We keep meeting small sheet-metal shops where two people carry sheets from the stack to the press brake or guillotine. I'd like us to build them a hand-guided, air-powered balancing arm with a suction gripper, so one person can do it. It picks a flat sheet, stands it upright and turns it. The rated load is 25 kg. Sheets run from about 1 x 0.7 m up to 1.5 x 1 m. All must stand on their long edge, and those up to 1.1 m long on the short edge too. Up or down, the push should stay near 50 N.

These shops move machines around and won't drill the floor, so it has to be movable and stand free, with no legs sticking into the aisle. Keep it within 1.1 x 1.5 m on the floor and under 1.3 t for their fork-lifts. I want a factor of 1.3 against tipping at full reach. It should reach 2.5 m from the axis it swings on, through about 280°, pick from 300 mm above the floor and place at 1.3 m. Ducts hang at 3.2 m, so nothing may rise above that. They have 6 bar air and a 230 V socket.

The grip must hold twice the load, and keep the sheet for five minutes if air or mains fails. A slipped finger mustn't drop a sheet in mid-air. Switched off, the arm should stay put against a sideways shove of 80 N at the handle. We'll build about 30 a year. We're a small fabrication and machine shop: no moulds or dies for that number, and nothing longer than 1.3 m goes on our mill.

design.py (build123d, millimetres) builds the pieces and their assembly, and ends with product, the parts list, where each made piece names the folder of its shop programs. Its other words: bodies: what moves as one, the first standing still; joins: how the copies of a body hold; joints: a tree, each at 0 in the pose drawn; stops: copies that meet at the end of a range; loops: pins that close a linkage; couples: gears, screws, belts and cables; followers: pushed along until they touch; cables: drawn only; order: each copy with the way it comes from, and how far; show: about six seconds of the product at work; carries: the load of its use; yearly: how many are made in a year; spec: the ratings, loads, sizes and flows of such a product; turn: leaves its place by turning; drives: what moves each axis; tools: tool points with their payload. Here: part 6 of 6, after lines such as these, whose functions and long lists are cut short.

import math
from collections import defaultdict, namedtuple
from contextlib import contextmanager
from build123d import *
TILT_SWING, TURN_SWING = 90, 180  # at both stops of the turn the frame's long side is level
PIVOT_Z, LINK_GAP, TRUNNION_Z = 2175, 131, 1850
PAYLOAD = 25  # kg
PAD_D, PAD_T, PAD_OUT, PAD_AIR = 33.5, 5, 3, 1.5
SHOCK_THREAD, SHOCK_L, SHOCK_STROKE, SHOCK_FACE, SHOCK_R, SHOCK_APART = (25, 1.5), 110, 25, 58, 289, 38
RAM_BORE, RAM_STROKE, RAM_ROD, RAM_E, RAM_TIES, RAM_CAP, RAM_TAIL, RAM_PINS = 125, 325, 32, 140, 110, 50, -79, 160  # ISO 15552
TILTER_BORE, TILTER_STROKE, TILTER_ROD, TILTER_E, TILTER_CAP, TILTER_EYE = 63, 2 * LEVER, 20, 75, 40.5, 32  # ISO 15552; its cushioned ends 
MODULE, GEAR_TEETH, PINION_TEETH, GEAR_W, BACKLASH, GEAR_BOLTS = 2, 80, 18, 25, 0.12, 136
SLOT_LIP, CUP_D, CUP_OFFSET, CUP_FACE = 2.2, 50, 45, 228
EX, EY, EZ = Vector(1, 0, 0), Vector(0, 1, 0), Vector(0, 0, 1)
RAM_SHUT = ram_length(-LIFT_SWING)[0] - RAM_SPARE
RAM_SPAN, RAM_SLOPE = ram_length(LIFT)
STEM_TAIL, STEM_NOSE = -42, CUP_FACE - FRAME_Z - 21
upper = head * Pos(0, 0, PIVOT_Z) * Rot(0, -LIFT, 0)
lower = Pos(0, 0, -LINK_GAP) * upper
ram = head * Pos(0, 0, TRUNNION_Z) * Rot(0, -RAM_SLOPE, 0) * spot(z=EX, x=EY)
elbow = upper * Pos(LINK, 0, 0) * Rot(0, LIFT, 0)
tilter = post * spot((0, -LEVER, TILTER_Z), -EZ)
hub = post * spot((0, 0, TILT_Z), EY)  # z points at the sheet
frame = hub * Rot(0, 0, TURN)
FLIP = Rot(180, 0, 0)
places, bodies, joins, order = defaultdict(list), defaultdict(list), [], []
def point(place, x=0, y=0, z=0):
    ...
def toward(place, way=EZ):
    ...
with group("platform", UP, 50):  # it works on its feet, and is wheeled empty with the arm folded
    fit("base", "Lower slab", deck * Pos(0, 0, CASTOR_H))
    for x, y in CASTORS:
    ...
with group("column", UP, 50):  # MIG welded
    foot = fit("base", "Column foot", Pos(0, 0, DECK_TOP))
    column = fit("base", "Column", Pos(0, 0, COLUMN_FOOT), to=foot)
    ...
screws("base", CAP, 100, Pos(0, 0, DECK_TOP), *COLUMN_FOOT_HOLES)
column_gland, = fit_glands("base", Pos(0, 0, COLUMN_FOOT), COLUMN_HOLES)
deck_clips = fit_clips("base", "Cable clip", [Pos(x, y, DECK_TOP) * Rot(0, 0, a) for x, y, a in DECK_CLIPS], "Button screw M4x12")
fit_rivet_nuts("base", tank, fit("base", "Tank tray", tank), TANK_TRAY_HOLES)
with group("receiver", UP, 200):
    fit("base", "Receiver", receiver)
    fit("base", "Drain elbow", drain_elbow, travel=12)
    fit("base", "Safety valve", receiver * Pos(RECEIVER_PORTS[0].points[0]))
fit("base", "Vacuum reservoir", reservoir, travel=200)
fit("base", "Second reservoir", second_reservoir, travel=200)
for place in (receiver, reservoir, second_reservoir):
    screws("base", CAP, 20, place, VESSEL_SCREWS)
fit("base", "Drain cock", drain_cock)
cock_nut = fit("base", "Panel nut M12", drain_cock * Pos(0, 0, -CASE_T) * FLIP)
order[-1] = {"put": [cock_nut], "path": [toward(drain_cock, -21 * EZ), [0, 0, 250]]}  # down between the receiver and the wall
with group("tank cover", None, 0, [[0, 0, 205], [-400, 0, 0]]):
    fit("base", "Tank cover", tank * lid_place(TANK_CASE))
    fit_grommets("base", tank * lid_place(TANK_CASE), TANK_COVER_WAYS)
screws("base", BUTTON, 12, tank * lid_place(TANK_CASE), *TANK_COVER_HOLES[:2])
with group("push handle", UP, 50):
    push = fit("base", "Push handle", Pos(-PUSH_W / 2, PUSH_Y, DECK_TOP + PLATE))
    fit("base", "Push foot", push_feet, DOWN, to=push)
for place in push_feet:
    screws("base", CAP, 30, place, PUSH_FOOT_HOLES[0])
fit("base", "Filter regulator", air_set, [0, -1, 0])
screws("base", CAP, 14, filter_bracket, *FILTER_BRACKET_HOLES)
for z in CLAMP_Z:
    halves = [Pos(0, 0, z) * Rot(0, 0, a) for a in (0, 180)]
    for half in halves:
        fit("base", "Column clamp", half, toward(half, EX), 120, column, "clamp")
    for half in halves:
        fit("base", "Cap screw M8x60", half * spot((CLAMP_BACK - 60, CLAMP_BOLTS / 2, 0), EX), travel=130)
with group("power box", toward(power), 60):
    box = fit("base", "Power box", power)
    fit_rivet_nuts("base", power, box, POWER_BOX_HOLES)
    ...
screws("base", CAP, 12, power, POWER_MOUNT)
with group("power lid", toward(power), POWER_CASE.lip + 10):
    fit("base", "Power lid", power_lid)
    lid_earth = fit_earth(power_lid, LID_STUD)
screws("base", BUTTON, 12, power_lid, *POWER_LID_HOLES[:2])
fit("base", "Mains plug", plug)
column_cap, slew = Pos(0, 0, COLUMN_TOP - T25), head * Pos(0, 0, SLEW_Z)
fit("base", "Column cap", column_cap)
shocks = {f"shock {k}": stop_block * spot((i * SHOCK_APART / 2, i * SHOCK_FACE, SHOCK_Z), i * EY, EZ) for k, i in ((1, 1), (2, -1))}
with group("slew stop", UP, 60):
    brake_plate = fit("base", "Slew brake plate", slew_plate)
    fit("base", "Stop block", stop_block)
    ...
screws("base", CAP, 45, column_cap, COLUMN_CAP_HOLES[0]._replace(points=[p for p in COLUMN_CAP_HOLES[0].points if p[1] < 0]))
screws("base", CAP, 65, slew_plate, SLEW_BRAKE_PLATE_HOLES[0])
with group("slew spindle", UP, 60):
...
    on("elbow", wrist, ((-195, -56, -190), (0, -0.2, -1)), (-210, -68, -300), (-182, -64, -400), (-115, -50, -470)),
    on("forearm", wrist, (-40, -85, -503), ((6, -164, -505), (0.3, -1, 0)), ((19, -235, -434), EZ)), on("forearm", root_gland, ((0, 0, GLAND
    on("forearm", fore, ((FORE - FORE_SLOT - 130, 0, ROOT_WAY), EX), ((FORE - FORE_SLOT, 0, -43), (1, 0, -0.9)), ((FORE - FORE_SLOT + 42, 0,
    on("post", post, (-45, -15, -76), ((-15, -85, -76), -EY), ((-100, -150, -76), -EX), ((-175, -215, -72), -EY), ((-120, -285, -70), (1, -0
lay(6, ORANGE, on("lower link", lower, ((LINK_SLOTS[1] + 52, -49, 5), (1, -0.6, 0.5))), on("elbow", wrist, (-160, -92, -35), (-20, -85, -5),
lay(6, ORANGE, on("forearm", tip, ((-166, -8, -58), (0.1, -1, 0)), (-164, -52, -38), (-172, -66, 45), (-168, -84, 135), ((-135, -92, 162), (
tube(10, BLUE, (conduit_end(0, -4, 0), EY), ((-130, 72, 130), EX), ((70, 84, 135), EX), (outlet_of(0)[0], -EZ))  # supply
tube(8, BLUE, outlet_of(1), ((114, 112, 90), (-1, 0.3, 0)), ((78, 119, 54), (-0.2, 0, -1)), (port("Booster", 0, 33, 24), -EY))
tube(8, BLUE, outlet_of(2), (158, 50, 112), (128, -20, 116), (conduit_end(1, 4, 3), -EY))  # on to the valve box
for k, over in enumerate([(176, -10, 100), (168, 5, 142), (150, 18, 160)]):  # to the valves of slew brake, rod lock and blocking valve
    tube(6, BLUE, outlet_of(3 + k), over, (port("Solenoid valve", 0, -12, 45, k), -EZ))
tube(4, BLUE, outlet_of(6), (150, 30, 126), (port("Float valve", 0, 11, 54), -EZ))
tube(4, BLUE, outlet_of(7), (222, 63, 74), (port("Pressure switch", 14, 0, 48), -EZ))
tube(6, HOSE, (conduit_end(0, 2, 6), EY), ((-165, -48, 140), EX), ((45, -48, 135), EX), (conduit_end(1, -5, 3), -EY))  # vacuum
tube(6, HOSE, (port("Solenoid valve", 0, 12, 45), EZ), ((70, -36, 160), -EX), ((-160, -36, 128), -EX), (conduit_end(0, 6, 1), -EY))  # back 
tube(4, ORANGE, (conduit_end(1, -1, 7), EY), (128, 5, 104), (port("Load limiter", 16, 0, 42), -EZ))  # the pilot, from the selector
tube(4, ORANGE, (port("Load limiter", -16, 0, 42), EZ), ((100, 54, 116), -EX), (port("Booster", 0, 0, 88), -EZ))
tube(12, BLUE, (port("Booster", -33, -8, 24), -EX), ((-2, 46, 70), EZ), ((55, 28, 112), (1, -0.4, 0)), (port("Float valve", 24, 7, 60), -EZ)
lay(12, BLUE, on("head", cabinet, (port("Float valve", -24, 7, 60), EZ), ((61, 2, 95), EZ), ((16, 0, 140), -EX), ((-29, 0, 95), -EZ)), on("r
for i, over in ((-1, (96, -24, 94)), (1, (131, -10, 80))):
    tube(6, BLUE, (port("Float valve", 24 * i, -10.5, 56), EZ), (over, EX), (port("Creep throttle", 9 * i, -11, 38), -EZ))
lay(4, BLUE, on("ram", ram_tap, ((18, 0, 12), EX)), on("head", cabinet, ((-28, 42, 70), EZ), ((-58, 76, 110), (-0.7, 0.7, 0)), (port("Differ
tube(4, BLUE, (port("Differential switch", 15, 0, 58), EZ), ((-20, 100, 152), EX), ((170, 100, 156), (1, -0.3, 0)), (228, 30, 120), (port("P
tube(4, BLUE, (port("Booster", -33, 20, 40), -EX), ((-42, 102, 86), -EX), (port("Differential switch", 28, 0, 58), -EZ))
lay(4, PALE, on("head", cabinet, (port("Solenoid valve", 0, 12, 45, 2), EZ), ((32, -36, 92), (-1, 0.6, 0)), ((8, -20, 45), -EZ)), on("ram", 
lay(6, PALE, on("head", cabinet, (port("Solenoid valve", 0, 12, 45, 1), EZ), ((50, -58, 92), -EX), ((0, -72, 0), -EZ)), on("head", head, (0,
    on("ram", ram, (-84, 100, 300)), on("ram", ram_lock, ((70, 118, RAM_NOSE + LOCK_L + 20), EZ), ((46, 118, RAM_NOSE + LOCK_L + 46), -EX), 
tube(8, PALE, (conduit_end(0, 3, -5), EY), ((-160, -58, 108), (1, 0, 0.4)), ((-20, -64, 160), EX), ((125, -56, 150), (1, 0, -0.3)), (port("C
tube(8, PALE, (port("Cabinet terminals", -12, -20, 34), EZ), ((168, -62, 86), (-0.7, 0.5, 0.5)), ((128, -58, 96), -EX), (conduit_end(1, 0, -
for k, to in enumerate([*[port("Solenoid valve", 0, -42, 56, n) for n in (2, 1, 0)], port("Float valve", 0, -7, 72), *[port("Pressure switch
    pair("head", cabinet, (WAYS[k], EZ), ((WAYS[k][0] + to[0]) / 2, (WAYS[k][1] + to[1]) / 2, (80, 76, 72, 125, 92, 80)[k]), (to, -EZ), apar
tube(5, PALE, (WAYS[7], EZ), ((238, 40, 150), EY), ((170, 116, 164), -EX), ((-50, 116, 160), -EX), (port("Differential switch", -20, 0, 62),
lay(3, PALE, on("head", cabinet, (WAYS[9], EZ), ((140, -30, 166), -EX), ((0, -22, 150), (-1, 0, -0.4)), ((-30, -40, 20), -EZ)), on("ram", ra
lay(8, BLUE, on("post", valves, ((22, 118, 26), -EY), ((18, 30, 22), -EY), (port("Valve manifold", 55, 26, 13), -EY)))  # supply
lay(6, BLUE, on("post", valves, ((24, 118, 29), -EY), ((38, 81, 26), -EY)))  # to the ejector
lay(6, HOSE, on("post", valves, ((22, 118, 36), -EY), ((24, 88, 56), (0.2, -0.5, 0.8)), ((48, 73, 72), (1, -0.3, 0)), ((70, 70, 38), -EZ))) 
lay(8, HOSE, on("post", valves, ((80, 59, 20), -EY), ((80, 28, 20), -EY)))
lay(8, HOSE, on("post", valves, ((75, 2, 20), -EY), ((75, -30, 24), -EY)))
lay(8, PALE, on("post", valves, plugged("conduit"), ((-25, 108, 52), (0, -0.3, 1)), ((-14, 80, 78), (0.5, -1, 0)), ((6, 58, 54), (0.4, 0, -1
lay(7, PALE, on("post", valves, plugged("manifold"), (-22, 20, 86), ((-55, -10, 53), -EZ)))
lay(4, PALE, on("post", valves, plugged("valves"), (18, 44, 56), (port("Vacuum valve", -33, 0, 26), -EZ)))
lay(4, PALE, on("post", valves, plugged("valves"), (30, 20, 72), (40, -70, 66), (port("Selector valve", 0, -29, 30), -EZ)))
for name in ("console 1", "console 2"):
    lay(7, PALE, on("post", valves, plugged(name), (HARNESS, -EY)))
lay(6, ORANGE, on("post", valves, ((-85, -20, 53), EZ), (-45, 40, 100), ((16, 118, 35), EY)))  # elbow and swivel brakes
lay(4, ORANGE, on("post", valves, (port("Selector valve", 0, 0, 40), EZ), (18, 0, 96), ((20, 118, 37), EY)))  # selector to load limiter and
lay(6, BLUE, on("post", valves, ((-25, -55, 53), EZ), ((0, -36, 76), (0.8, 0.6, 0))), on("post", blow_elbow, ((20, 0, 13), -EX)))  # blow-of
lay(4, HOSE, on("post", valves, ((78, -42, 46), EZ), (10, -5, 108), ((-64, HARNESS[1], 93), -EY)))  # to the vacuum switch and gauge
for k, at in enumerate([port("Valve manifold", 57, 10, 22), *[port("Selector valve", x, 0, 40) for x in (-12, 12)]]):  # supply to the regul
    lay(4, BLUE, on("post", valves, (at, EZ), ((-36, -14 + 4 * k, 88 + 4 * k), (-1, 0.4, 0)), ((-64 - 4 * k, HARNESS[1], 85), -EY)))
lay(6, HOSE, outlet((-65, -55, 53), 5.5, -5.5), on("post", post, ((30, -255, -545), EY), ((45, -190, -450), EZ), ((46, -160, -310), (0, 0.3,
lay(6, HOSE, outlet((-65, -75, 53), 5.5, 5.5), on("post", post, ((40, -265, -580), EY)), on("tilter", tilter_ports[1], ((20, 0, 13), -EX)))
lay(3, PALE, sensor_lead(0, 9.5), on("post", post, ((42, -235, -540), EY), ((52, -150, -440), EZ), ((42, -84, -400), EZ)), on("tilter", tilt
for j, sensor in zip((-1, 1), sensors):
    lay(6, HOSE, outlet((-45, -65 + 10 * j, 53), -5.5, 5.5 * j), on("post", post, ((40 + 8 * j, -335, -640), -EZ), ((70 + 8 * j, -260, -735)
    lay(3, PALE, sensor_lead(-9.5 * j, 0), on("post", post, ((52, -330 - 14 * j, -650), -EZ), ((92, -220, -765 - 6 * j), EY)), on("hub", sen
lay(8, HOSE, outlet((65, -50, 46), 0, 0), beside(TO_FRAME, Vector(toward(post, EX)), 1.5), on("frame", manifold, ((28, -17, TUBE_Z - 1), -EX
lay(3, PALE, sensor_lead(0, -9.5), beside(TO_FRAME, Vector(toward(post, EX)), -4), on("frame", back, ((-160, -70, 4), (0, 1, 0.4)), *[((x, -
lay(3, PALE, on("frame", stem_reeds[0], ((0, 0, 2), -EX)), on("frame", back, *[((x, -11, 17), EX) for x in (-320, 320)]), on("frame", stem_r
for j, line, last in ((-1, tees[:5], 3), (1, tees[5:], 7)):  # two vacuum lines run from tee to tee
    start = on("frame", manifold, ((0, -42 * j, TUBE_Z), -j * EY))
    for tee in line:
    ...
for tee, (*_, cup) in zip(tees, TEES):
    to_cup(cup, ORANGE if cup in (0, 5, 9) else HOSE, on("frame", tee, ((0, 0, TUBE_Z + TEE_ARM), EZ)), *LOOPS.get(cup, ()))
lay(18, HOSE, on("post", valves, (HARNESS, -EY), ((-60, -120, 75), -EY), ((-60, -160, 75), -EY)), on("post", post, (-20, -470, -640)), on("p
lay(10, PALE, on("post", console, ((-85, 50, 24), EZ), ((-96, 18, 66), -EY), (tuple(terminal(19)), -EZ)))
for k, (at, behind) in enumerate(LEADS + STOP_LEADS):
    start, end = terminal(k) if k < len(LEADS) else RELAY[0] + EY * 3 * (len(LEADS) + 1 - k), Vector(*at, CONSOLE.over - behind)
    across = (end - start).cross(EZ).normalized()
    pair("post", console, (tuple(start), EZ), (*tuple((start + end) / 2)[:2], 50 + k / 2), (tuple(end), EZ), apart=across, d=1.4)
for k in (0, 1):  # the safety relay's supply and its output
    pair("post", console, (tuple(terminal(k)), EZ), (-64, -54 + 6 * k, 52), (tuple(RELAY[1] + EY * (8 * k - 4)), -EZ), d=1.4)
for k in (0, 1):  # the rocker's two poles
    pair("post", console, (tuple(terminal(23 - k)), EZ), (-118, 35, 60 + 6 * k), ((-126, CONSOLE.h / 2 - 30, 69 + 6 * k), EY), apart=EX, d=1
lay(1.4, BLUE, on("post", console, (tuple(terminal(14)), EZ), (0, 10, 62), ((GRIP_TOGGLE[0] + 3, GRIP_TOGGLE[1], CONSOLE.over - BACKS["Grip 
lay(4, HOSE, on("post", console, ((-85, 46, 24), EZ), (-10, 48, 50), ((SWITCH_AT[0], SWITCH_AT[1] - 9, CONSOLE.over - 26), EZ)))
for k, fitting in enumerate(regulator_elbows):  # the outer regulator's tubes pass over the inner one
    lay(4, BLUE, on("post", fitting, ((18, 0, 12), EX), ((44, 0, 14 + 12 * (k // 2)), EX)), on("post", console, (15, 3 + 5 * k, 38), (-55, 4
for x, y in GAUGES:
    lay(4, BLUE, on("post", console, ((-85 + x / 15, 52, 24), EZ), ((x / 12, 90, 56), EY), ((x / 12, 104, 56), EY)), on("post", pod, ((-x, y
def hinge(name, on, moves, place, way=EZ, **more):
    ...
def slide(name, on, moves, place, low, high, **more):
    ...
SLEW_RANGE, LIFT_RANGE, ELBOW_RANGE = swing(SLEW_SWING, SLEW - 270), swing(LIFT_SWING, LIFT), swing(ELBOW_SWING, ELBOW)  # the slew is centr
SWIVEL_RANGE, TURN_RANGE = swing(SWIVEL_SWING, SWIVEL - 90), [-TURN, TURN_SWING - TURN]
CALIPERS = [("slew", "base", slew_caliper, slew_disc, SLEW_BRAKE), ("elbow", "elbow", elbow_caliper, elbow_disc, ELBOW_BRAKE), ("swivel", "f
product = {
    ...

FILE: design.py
    "bodies": dict(bodies),
    "joins": joins,
    "joints": [
        hinge("slew", "base", "head", slew, range=SLEW_RANGE, holds_by="hand"),  # slew, elbow and swivel are pushed by hand, and held by their spring brakes when these are set
        hinge("lift", "head", "upper link", upper, -EY, range=LIFT_RANGE),
        hinge("lower link", "head", "lower link", lower, -EY),
        hinge("level", "upper link", "elbow", elbow, -EY),
        hinge("trunnion", "head", "ram", ram, -EX),
        slide("ram stroke", "ram", "ram rod", ram, RAM_SHUT - RAM_SPAN, RAM_SHUT - RAM_SPAN + RAM_STROKE),
        hinge("elbow", "elbow", "forearm", knuckle, range=ELBOW_RANGE, holds_by="hand"),
        hinge("swivel", "forearm", "post", swivel, range=SWIVEL_RANGE, holds_by="hand"),
        hinge("tilt", "post", "hub", tilt_axis, -EZ, range=[0, TILT_SWING]),
        hinge("tilter pivot", "post", "tilter", tilter_pin),
        slide("tilter stroke", "tilter", "tilt rod", tilter, -TILTER_STROKE, 0),
        hinge("turn", "hub", "frame", hub * roller_ring, range=TURN_RANGE, after={"tilt": TILT_SWING}),
        hinge("pinion", "hub", "pinion", motor),
        *[slide(name, "base", name, place, -SHOCK_STROKE, 0) for name, place in shocks.items()],
        *[slide(f"{name} float", body, f"{name} caliper", c.place, 0, PAD_AIR, holds_by="load") for name, body, c, *_ in CALIPERS],  # the brake's springs lift the jaw, and its weight drops it back
        *[slide(f"{name} brake", f"{name} caliper", f"{name} piston", c.top * FLIP, 0, 2 * PAD_AIR, after={f"{name} float": PAD_AIR}) for name, _, c, *_ in CALIPERS],  # the rest of the stroke takes up wear
    ],
    "loops": [
        {"between": ["lower link", "elbow"], "at": point(elbow, z=-LINK_GAP), "axis": toward(elbow, EY)},
        {"between": ["ram rod", "upper link"], "at": point(lug_pin), "axis": toward(lug_pin)},
        {"between": ["tilt rod", "hub"], "at": point(lever_pin), "axis": toward(lever_pin)},
    ],
    "couples": [{"follows": "pinion", "drive": "turn", "ratio": -GEAR_TEETH / PINION_TEETH, "between": [pinion, gear]}],
    "followers": [{"joint": name, "between": [plunger, stop_arm], "toward": 1} for name, (_, plunger) in zip(shocks, shock_copies)],
    "stops": [
        *[{"joint": "slew", "at": at, "between": [stop_arm, shock]} for at, (shock, _) in zip(SLEW_RANGE, shock_copies)],
        *[{"joint": "elbow", "at": at, "between": [elbow_buffer, elbow_caliper.jaw]} for at in ELBOW_RANGE],
        *[{"joint": "swivel", "at": at, "between": [post_buffer, swivel_caliper.jaw]} for at in SWIVEL_RANGE],
        *[{"joint": "turn", "at": at, "between": [turn_peg, stop]} for at, stop in zip(TURN_RANGE, turn_stops)],
        *[{"joint": f"{name} float", "at": 0, "between": [c.jaw, c.rest]} for name, _, c, *_ in CALIPERS],
        *[{"joint": f"{name} float", "at": PAD_AIR, "between": [c.fixed_pad, disc]} for name, _, c, disc, _ in CALIPERS],
        *[{"joint": f"{name} brake", "at": 2 * PAD_AIR, "between": [c.moving_pad, disc]} for name, _, c, disc, _ in CALIPERS],
    ],
    "drives": [
        {"joint": "lift", "by": ["Ram barrel-1", "Ram rod-1"], "rated": 2000, "peak": 2030, "speed": 20, "brake": True},  # 6259 N at the limiter's 5.1 bar, on a lever of 0.325 m with the links level; lever and load's arm shorten together
        {"joint": "tilt", "by": ["Tilt cylinder-1", "Tilt rod-1"], "rated": 134, "peak": 150, "speed": 25},  # 1682 N pulling and 1870 N pushing, on a lever of 0.08 m at least
        {"joint": "turn", "by": ["Air motor-1", "Motor shaft-1"], "rated": 34, "peak": 39, "speed": 27, "brake": True},  # 8 N m through 80 : 18
        *[{"joint": f"{name} brake", "by": [f"{name.title()} brake cylinder-1", f"{name.title()} brake piston-1"], "rated": b.newtons, "peak": b.newtons, "speed": 20} for name, *_, b in CALIPERS],
    ],
    "tools": [{"on": "Middle rail-1", "at": point(frame, z=CUP_FACE), "payload_kg": PAYLOAD}],
    "carries": [{"on": ["Middle rail-1"], "newtons": round(9.81 * PAYLOAD)}],

    "cables": cables,
    "order": order,
    "show": [
        {"move": {"tilt": 90, "lift": 6}, "seconds": 0.9},
        {"move": {"lift": -15}, "seconds": 0.8},
        {"move": {"lift": 30, "slew": 35, "elbow": -55, "turn": 90}, "seconds": 1.5},
        {"move": {"tilt": 0, "swivel": 60, "lift": 12}, "seconds": 1.1},
        {"move": {"tilt": 90, "swivel": 0}, "seconds": 0.9},
        {"move": {"turn": 0, "slew": 0, "elbow": 0}, "seconds": 1},
        {"move": {"tilt": 0, "lift": 0}, "seconds": 0.8},
    ],
    "spec": {
        "grams": 1120000,
        "volts": 230,
        "watts": 60,
        "flows": [{"of": "air", "bar": 0.65, "in": point(stems[0], z=STEM_NOSE + 15), "out": point(cup_elbows[0], 18, 0, 13), "bore": 3}],
    },
}
